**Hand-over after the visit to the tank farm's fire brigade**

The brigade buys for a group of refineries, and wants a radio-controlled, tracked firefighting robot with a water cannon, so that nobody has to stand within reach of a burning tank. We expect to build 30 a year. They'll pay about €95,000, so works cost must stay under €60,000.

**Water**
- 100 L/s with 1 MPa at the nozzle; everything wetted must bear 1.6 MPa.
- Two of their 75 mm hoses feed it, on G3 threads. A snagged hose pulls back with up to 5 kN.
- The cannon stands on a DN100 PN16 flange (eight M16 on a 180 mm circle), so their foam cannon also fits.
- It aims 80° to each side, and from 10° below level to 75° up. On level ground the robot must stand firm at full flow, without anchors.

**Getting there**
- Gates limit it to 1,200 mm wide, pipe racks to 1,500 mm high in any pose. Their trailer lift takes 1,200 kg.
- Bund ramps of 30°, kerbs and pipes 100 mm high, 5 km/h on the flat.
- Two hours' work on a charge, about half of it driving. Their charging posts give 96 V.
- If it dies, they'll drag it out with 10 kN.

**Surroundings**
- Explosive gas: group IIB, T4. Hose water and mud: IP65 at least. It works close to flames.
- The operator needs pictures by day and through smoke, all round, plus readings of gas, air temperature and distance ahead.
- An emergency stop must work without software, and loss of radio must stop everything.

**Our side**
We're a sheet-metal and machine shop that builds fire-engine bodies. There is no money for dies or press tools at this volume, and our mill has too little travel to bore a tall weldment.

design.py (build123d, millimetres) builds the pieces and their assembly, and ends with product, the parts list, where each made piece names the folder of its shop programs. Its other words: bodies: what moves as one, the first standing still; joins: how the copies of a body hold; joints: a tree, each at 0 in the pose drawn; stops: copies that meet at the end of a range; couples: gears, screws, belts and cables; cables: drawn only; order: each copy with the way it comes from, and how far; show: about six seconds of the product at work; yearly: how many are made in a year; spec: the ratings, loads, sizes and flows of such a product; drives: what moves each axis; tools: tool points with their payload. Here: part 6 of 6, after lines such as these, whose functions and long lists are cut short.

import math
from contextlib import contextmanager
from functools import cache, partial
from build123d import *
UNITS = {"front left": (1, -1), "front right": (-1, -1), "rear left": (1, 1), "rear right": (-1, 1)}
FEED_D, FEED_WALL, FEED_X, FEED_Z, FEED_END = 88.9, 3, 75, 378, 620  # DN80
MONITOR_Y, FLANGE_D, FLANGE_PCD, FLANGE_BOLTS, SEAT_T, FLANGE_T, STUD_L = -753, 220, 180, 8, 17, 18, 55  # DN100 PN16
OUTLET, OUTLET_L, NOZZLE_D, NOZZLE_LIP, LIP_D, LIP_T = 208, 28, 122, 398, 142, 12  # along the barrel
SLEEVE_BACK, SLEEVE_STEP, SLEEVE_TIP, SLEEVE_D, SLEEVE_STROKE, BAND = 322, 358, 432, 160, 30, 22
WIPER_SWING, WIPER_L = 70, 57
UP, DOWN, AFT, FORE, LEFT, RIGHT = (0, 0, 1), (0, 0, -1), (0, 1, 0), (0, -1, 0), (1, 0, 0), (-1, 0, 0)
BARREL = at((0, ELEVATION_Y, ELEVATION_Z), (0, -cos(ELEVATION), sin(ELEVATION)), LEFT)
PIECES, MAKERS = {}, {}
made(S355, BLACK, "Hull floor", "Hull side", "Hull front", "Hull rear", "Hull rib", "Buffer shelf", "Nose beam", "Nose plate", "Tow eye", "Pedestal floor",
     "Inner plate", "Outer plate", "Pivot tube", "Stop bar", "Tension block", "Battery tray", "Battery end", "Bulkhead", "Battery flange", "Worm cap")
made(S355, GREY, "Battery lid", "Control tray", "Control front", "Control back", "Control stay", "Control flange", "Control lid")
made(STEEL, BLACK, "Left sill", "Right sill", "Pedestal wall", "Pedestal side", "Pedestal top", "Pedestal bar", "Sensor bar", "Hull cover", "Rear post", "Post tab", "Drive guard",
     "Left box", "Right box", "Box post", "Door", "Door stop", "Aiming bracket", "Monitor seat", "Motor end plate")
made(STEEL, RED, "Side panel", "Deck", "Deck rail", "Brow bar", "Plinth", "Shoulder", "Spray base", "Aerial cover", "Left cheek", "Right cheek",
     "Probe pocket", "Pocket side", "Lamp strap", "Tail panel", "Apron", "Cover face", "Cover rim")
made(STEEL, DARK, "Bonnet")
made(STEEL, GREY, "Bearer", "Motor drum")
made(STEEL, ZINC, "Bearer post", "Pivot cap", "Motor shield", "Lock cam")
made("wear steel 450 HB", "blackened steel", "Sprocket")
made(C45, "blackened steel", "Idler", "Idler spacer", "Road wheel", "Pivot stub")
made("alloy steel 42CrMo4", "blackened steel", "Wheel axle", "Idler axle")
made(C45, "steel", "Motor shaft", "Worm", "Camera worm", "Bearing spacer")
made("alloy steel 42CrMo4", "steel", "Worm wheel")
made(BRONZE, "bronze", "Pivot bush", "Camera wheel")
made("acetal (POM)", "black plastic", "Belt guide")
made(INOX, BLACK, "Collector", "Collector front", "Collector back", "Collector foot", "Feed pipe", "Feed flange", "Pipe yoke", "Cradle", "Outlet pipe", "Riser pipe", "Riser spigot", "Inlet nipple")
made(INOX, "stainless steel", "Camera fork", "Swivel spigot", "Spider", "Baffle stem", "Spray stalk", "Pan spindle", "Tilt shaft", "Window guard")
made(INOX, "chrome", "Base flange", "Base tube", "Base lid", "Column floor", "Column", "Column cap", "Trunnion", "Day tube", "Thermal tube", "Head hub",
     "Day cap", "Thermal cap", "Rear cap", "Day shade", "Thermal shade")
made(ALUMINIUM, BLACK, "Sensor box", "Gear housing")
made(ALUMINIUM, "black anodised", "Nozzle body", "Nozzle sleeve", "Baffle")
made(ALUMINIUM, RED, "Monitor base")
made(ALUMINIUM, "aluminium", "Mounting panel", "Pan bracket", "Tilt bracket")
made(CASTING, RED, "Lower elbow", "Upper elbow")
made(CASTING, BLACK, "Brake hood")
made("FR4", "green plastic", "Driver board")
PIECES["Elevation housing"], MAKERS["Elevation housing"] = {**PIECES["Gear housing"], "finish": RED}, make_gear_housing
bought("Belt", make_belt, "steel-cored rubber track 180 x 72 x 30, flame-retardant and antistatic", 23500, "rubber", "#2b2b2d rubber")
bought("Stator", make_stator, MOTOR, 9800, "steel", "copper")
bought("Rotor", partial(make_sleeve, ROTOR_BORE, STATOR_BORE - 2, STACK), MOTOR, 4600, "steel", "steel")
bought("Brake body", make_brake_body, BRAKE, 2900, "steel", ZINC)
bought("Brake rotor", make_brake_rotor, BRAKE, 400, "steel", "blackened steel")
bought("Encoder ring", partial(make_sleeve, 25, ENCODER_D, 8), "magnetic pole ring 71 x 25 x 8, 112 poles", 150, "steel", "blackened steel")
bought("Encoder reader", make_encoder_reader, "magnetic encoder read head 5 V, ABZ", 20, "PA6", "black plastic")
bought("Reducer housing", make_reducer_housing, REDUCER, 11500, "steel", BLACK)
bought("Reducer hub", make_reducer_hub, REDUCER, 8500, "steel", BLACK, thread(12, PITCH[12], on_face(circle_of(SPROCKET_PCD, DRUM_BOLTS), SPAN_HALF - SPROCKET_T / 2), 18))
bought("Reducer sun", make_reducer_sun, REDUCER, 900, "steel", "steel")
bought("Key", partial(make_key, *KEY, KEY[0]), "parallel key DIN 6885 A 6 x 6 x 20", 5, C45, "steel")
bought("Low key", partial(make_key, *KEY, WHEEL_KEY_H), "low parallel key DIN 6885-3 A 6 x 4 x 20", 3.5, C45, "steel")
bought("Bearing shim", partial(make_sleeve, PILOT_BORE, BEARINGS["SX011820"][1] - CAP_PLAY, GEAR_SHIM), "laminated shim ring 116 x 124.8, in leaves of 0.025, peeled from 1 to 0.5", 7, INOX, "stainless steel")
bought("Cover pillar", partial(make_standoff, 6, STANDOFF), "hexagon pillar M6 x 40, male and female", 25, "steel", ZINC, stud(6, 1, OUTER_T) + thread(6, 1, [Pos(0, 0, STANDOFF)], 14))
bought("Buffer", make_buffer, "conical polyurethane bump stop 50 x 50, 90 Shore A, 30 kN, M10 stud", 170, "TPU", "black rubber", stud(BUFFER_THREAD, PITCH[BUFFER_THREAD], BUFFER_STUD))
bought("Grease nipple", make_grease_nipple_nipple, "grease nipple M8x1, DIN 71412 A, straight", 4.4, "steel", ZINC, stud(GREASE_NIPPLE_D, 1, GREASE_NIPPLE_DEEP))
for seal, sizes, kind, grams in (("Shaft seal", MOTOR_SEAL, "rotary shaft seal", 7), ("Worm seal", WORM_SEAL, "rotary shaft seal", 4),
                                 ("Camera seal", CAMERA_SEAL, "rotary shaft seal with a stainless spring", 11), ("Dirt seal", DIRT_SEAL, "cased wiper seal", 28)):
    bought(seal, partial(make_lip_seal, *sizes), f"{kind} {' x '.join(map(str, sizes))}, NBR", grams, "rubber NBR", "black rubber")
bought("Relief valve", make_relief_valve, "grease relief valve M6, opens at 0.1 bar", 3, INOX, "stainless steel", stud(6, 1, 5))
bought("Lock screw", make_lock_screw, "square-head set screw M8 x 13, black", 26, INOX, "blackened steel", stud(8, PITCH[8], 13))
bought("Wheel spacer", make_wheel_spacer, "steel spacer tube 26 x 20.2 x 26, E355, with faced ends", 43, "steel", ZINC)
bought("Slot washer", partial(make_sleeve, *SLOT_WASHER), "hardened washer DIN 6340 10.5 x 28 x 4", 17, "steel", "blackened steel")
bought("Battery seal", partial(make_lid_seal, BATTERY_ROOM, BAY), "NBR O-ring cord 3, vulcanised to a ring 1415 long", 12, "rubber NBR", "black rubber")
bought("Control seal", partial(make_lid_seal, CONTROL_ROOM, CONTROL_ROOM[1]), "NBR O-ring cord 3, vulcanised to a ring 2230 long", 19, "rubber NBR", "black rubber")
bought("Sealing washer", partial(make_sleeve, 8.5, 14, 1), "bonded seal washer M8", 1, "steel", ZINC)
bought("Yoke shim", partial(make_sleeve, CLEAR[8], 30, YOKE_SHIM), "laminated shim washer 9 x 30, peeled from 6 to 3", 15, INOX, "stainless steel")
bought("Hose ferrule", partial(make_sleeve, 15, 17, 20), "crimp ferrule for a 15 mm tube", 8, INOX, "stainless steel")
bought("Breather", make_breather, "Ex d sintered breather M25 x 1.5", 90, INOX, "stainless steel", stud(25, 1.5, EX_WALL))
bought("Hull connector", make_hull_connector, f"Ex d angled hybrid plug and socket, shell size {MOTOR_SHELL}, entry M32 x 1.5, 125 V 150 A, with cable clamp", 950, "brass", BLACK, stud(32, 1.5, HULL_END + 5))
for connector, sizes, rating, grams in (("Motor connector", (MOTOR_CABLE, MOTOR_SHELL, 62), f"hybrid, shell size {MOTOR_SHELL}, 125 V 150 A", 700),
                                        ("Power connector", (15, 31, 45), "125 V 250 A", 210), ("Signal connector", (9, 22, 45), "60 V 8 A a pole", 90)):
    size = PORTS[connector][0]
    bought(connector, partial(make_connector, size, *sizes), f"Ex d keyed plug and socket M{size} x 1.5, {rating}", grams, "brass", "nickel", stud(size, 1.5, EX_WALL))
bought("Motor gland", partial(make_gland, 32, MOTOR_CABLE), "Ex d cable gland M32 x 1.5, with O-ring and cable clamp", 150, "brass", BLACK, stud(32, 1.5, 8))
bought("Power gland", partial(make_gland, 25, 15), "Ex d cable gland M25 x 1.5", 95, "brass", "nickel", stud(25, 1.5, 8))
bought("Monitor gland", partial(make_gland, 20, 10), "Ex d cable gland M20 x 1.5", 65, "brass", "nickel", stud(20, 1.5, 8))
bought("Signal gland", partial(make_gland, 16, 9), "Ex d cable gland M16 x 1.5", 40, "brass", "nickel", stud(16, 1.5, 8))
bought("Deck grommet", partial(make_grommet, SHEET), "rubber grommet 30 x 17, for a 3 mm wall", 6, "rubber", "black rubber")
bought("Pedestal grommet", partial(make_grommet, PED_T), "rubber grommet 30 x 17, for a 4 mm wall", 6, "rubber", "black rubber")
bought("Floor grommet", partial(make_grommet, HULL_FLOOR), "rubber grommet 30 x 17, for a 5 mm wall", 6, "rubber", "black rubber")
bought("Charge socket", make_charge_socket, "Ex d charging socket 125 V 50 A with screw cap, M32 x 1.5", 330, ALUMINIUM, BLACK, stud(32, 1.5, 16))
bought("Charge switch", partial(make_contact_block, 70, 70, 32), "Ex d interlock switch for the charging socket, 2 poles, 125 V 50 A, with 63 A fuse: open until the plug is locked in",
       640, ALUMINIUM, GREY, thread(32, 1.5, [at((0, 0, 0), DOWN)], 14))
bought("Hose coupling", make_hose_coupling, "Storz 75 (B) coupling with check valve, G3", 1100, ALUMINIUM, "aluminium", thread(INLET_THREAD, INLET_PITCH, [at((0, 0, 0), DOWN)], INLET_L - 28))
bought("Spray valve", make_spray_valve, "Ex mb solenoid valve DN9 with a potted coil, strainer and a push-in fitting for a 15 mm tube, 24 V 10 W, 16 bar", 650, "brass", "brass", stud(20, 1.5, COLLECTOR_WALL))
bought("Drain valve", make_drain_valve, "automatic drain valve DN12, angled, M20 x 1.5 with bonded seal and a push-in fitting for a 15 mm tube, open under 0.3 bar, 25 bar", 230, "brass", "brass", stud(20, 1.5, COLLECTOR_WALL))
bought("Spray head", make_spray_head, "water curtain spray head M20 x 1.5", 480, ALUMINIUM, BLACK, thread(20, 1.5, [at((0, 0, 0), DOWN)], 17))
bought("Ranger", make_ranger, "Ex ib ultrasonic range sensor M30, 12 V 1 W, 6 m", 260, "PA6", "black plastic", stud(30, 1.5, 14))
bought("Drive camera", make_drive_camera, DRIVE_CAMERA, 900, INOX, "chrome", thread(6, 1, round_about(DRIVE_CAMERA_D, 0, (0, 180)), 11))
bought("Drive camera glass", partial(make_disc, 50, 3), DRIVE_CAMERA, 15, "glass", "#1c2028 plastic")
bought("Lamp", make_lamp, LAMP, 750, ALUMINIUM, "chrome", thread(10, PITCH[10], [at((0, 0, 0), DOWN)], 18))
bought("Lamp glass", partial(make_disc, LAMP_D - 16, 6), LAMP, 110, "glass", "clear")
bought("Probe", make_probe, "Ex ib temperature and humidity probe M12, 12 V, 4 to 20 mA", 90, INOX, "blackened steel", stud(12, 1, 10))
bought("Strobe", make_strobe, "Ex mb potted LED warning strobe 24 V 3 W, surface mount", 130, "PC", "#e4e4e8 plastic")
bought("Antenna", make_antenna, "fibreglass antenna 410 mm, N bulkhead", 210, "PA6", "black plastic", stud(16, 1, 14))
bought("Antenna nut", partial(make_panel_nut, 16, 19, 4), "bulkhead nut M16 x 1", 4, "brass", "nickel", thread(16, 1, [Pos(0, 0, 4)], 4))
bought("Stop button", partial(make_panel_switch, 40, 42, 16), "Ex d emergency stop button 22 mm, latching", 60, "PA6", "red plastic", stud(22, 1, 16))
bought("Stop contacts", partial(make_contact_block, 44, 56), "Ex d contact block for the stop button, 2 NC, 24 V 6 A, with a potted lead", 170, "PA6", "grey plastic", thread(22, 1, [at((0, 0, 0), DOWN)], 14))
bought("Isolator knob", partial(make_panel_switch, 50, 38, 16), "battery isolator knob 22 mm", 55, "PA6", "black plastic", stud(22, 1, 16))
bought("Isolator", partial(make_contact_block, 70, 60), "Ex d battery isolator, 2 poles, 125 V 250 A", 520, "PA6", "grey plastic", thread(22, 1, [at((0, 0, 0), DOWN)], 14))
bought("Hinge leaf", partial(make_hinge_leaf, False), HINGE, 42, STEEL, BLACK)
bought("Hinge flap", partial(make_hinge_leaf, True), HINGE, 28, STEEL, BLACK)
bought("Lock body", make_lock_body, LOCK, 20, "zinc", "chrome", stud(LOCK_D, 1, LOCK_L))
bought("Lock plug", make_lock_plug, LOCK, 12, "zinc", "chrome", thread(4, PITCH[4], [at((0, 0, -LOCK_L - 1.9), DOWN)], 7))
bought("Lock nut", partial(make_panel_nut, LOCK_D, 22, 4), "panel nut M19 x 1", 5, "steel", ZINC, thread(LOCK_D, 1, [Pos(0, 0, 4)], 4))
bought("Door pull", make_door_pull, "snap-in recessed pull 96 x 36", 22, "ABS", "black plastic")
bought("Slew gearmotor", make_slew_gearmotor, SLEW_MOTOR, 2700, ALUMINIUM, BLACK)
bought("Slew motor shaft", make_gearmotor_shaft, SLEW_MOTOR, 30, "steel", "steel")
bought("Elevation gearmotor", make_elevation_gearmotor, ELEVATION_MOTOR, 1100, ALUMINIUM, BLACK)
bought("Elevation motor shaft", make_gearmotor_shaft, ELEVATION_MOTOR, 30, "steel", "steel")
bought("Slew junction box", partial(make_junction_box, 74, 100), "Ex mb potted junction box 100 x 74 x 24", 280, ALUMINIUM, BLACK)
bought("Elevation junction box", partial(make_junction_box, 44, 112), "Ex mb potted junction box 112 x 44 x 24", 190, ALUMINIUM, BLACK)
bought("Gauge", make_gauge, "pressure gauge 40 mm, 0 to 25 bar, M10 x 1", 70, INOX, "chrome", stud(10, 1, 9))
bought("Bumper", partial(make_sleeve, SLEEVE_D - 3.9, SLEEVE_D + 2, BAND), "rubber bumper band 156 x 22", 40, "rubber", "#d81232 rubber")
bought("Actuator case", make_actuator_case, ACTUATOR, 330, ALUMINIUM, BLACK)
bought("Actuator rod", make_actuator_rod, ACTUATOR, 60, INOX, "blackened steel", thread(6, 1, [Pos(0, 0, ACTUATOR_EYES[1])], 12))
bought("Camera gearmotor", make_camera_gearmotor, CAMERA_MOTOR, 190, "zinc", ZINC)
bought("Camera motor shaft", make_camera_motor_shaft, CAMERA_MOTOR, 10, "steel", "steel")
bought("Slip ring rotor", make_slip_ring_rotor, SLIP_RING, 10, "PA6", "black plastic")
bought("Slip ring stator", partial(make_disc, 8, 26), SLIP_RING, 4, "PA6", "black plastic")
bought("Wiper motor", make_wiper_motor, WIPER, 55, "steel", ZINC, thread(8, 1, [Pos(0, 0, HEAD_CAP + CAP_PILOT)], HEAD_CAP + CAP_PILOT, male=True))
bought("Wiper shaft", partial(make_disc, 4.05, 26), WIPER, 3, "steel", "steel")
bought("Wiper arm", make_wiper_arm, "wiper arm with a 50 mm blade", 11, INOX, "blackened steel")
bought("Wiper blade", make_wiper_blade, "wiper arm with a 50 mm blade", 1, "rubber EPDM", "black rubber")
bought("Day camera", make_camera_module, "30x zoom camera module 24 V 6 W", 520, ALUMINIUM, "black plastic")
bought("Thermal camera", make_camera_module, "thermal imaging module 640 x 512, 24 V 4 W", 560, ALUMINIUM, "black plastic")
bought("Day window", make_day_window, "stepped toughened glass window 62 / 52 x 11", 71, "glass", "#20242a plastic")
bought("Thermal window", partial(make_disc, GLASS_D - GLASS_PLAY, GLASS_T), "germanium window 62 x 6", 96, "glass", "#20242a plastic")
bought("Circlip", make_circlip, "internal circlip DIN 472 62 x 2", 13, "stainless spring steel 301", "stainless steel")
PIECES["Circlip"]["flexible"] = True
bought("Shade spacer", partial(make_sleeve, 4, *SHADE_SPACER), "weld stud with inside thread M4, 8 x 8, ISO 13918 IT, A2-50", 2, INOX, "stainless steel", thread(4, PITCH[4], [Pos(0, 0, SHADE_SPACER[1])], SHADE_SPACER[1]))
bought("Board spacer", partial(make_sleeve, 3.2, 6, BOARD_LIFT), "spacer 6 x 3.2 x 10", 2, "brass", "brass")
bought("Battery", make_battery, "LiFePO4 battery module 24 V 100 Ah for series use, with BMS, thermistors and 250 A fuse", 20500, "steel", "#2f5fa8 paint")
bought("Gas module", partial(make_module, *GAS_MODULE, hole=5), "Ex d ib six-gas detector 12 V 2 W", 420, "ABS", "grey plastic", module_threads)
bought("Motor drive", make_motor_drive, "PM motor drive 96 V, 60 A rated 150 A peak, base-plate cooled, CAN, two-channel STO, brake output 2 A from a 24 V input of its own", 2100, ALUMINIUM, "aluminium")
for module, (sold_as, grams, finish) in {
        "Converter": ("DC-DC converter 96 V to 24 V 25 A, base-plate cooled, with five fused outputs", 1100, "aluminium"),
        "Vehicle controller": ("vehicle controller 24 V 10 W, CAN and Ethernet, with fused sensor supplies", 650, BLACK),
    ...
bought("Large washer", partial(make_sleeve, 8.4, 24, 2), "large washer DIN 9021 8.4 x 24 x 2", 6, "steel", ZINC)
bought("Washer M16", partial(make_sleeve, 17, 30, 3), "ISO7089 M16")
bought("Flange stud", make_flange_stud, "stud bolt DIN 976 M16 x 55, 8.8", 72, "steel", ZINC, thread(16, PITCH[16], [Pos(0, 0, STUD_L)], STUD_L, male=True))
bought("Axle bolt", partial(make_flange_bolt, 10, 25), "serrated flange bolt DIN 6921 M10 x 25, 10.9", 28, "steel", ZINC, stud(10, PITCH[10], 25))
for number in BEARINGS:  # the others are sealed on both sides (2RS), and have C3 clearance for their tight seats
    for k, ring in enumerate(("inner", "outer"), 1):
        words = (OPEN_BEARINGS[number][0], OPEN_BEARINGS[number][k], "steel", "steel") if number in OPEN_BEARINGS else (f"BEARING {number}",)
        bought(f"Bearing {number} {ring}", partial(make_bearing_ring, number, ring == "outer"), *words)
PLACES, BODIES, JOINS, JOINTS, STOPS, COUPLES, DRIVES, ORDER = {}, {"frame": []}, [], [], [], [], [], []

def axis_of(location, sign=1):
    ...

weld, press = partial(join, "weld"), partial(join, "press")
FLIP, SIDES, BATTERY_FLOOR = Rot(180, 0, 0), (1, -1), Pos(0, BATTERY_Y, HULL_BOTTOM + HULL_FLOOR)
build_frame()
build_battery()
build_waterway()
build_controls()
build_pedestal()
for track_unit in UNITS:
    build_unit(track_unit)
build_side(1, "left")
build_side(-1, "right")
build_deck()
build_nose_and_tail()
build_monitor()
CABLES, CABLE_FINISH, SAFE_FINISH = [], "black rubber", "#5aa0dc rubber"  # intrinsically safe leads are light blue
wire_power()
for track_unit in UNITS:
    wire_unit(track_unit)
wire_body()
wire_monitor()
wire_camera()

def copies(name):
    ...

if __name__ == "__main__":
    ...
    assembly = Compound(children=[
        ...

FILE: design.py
        *copies("Lock body"),  # Lock body
        *copies("Lock plug"),  # Lock plug
        *copies("Lock nut"),  # Lock nut
        *copies("Lock cam"),  # Lock cam
        *copies("Button screw M4x6"),  # Button screw M4x6
        *copies("Side panel"),  # Side panel
        *copies("Right box"),  # Right box
        *copies("Deck"),  # Deck
        *copies("Deck rail"),  # Deck rail
        *copies("Brow bar"),  # Brow bar
        *copies("Plinth"),  # Plinth
        *copies("Spray base"),  # Spray base
        *copies("Aerial cover"),  # Aerial cover
        *copies("Shoulder"),  # Shoulder
        *copies("Deck grommet"),  # Deck grommet
        *copies("Gas module"),  # Gas module
        *copies("Cap screw M5x8"),  # Cap screw M5x8
        *copies("Signal gland"),  # Signal gland
        *copies("Thin nut M16"),  # Thin nut M16
        *copies("Strobe"),  # Strobe
        *copies("Cap screw M3x6"),  # Cap screw M3x6
        *copies("Spray stalk"),  # Spray stalk
        *copies("Hose ferrule"),  # Hose ferrule
        *copies("Button screw M3x8"),  # Button screw M3x8
        *copies("Spray head"),  # Spray head
        *copies("Antenna"),  # Antenna
        *copies("Antenna nut"),  # Antenna nut
        *copies("Base flange"),  # Base flange
        *copies("Base tube"),  # Base tube
        *copies("Base lid"),  # Base lid
        *copies("O-ring 159x2"),  # O-ring 159x2
        *copies("Bearing 6005 inner"),  # Bearing 6005 inner
        *copies("Bearing 6005 outer"),  # Bearing 6005 outer
        *copies("Camera seal"),  # Camera seal
        *copies("Pan spindle"),  # Pan spindle
        *copies("Column floor"),  # Column floor
        *copies("O-ring 129x2"),  # O-ring 129x2
        *copies("Pan bracket"),  # Pan bracket
        *copies("Cap screw M4x16"),  # Cap screw M4x16
        *copies("Bearing 6000 inner"),  # Bearing 6000 inner
        *copies("Bearing 6000 outer"),  # Bearing 6000 outer
        *copies("Camera wheel"),  # Camera wheel
        *copies("Set screw M5x5"),  # Set screw M5x5
        *copies("Slip ring rotor"),  # Slip ring rotor
        *copies("Slip ring stator"),  # Slip ring stator
        *copies("Camera worm"),  # Camera worm
        *copies("Camera gearmotor"),  # Camera gearmotor
        *copies("Camera motor shaft"),  # Camera motor shaft
        *copies("Button screw M4x16"),  # Button screw M4x16
        *copies("Column"),  # Column
        *copies("Trunnion"),  # Trunnion
        *copies("Tilt shaft"),  # Tilt shaft
        *copies("Column cap"),  # Column cap
        *copies("Tilt bracket"),  # Tilt bracket
        *copies("Day tube"),  # Day tube
        *copies("Head hub"),  # Head hub
        *copies("Day cap"),  # Day cap
        *copies("O-ring 102x2"),  # O-ring 102x2
        *copies("Day window"),  # Day window
        *copies("Circlip"),  # Circlip
        *copies("Wiper motor"),  # Wiper motor
        *copies("Wiper shaft"),  # Wiper shaft
        *copies("Wiper arm"),  # Wiper arm
        *copies("Wiper blade"),  # Wiper blade
        *copies("Rear cap"),  # Rear cap
        *copies("Day camera"),  # Day camera
        *copies("Cap screw M4x10"),  # Cap screw M4x10
        *copies("Shade spacer"),  # Shade spacer
        *copies("Button screw M4x8"),  # Button screw M4x8
        *copies("Day shade"),  # Day shade
        *copies("Set screw M6x16"),  # Set screw M6x16
        *copies("Thermal tube"),  # Thermal tube
        *copies("Thermal cap"),  # Thermal cap
        *copies("Thermal window"),  # Thermal window
        *copies("Window guard"),  # Window guard
        *copies("Thermal camera"),  # Thermal camera
        *copies("Thermal shade"),  # Thermal shade
        *copies("Button screw M5x16"),  # Button screw M5x16
        *copies("Button screw M5x10"),  # Button screw M5x10
        *copies("Left cheek"),  # Left cheek
        *copies("Probe pocket"),  # Probe pocket
        *copies("Pocket side"),  # Pocket side
        *copies("Lamp strap"),  # Lamp strap
        *copies("Weld nut M5"),  # Weld nut M5
        *copies("Lamp"),  # Lamp
        *copies("Lamp glass"),  # Lamp glass
        *copies("Cap screw M10x20"),  # Cap screw M10x20
        *copies("Probe"),  # Probe
        *copies("Thin nut M12"),  # Thin nut M12
        *copies("Right cheek"),  # Right cheek
        *copies("Bonnet"),  # Bonnet
        *copies("Tail panel"),  # Tail panel
        *copies("Apron"),  # Apron
        *copies("Stop button"),  # Stop button
        *copies("Stop contacts"),  # Stop contacts
        *copies("Charge socket"),  # Charge socket
        *copies("Charge switch"),  # Charge switch
        *copies("Isolator knob"),  # Isolator knob
        *copies("Isolator"),  # Isolator
        *copies("Bolt M8x20"),  # Bolt M8x20
        *copies("O-ring 95x3"),  # O-ring 95x3
        *copies("Flange stud"),  # Flange stud
        *copies("Monitor base"),  # Monitor base
        *copies("Washer M16"),  # Washer M16
        *copies("Nut M16"),  # Nut M16
        *copies("Relief valve"),  # Relief valve
        *copies("Swivel spigot"),  # Swivel spigot
        *copies("Bearing SX011820 inner"),  # Bearing SX011820 inner
        *copies("Bearing SX011820 outer"),  # Bearing SX011820 outer
        *copies("Worm wheel"),  # Worm wheel
        *copies("Low key"),  # Low key
        *copies("Bearing spacer"),  # Bearing spacer
        *copies("Bearing shim"),  # Bearing shim
        *copies("O-ring 89x3"),  # O-ring 89x3
        *copies("Gear housing"),  # Gear housing
        *copies("Cap screw M6x75"),  # Cap screw M6x75
        *copies("Dirt seal"),  # Dirt seal
        *copies("Worm"),  # Worm
        *copies("Bearing 7202 inner"),  # Bearing 7202 inner
        *copies("Bearing 7202 outer"),  # Bearing 7202 outer
        *copies("Worm cap"),  # Worm cap
        *copies("Worm seal"),  # Worm seal
        *copies("Cap screw M5x16"),  # Cap screw M5x16
        *copies("Lower elbow"),  # Lower elbow
        *copies("Elevation housing"),  # Elevation housing
        *copies("Elevation gearmotor"),  # Elevation gearmotor
        *copies("Elevation motor shaft"),  # Elevation motor shaft
        *copies("Elevation junction box"),  # Elevation junction box
        *copies("Cap screw M5x25"),  # Cap screw M5x25
        *copies("Upper elbow"),  # Upper elbow
        *copies("Set screw M8x20"),  # Set screw M8x20
        *copies("Stainless bolt M8x20"),  # Stainless bolt M8x20
        *copies("Set screw M8x16"),  # Set screw M8x16
        *copies("Slew gearmotor"),  # Slew gearmotor
        *copies("Slew motor shaft"),  # Slew motor shaft
        *copies("Slew junction box"),  # Slew junction box
        *copies("Aiming bracket"),  # Aiming bracket
        *copies("Gauge"),  # Gauge
        *copies("Nozzle body"),  # Nozzle body
        *copies("Spider"),  # Spider
        *copies("Baffle stem"),  # Baffle stem
        *copies("Stainless screw M12x50"),  # Stainless screw M12x50
        *copies("O-ring 99x3"),  # O-ring 99x3
        *copies("O-ring 137x3"),  # O-ring 137x3
        *copies("Nozzle sleeve"),  # Nozzle sleeve
        *copies("Bumper"),  # Bumper
        *copies("Baffle"),  # Baffle
        *copies("Stainless screw M12x35"),  # Stainless screw M12x35
        *copies("Actuator case"),  # Actuator case
        *copies("Actuator rod"),  # Actuator rod
        *copies("Stainless screw M6x50"),  # Stainless screw M6x50
        *copies("Stainless screw M6x20"),  # Stainless screw M6x20
        *copies("Lock screw"),  # Lock screw
        *copies("Set screw M8x12"),  # Set screw M8x12
    ])

product = {
    "name": "Four-track firefighting robot with water monitor",
    "yearly": 30,
    "pieces": PIECES,
    "bodies": BODIES,
    "joins": JOINS,
    "joints": JOINTS,
    "stops": STOPS,
    "couples": COUPLES,
    "drives": DRIVES,
    "tools": [{"on": "Baffle-1", "at": list((BARREL * Pos(0, 0, SLEEVE_TIP)).position), "payload_kg": 6}],  # the water in the barrel and an aiming camera
    # 96 V, 250 A: four battery modules in series (each with BMS, thermistors and fuse) > isolator > main fuse > contactor, by two cores of
    #   50 mm2; from there by a pair of 10 mm2 and a fuse of 80 A to each of four motor drives. The charging socket (50 A, fused) lies behind
    #   the isolator and its own interlock switch, and is dead unless the charger's plug is locked in.
    #   Both poles float and are watched by the insulation monitor. The battery box is welded to the hull, the control box has an earth lead to it.
    #   Each drive takes 60 A from the rail at most, 240 A in all. It gives its track motor 47 A at full speed, and 115 A, the peak torque,
    #   for 10 s at up to half speed. Motor, brake (24 V, 1.6 A) and encoder (5 V) share one hybrid cable of 22 mm (4 x 10 mm2 and screened pairs), which
    #   has plugs of 150 A at the control box and the hull, and enters the brake hood. The controller commands the drives over CAN.
    # 24 V, 25 A: fuse of 10 A > converter, whose outputs are fused one by one: vehicle controller with the barrier (0.8 A, 3 A fuse), two radios (0.5 A, 2 A fuses;
    #   coaxial leads to the antennas), driver board (12 A, 15 A fuse), safety relay with the four brakes (6.6 A, 10 A fuse): 20.4 A in all.
    #   Driver board, bridges behind the stop relay: slew and elevation (2.5 A, limited to 3.5 A) and nozzle (0.6 A, limited to 1.4 A) by the first
    #     monitor cable, to the slew junction box and on by a lead to each motor; pan (0.6 A) by the first camera cable, and on through the
    #     slip ring tilt (0.6 A) and wiper (0.1 A), all limited to 1.4 A, and the cameras' supply (0.4 A).
    #   Driver board, low-side switches: two lamps (1.3 A each), two strobes (0.13 A each), spray valve (0.4 A), contactor coil (0.25 A).
    #     Each lead that takes 24 V off the board has a resettable fuse of its own, so a burnt lead loses only its load.
    #   Vehicle controller, inputs: the monitor's encoders by the second monitor cable; video and the pan and tilt encoders by the second
    #     camera cable; the driving camera by a fused lead. It talks to the driver board over RS-485.
    #   Safety barrier, 12 V Ex ib: ranger (0.08 A), two probes (0.02 A each) and gas module (0.17 A), by a light blue lead each.
    #   All else outside the boxes is flameproof (Ex d: motors, actuator, cameras, lamps, plugs, isolator, stop button, charging socket) or
    #     potted (Ex mb: spray valve, strobes, junction boxes), for group IIB, T4.
    # The stop button cuts all drives without the processor: its two contacts feed the two channels of the safety relay. Of the relay's six
    #   contacts, two feed the STO inputs of the track drives, two the brakes' 24 V (3.2 A each), one the contactor's coil, and one the relay
    #   that feeds the six bridges. With their gates off the drives feed no braking energy back, so they need no resistor. The brakes close
    #   whatever voltage a rolling motor keeps on its drive: they hold 22 kN at the tracks against 8.6 kN on 42 degrees, and take 0.6 kJ each
    #   from full speed. The worms hold monitor and camera. The controller drops the same relay when the radio is lost for 0.5 s.
    "cables": CABLES,
    "order": ORDER,
    "show": [
        {"move": {f"{unit} track": 360 for unit in UNITS}, "seconds": 1.5},
        {"move": {"pan": 60, "tilt": 20, "wiper": WIPER_SWING}, "seconds": 1},
        {"move": {"slew": 50, "elevation": 30}, "seconds": 1.2},
        {"move": {"slew": -50, "elevation": -25, "pattern": -SLEEVE_STROKE, "pan": -60, "tilt": -10, "wiper": 0}, "seconds": 1.6},
        {"move": {"slew": 0, "elevation": 0, "pattern": 0, "pan": 0, "tilt": 0}, "seconds": 1},
    ],
    "spec": {
        "grams": 1200000,
        "size": [None, 1200, None], "volts": 96, "run_hours": 2,
        "ip": 65,
        "mates": [["Inlet nipple-1", "G3"], ["Inlet nipple-2", "G3"], ["Monitor seat-1", f"PCD {FLANGE_PCD}"]],
        "flows": [{"of": "water", "bar": 16, "in": [side * FEED_X, FEED_END, FEED_Z], "out": list((BARREL * Pos(30, 0, NOZZLE_LIP - 10)).position), "bore": 25} for side in SIDES],
        "loads": [{"on": "Baffle-1", "newtons": 4500, "way": axis_of(BARREL, -1)},  # the jet's reaction at 100 L/s and 1 MPa
                  {"on": "Tow eye-1", "newtons": 10000, "way": list(FORE)}, *[{"on": f"Tow eye-{k}", "newtons": 5000, "way": list(AFT)} for k in (2, 3)],
                  *[{"on": f"Inlet nipple-{k}", "newtons": 5000, "way": list(AFT)} for k in (1, 2)]],  # the hoses' drag
    },
}
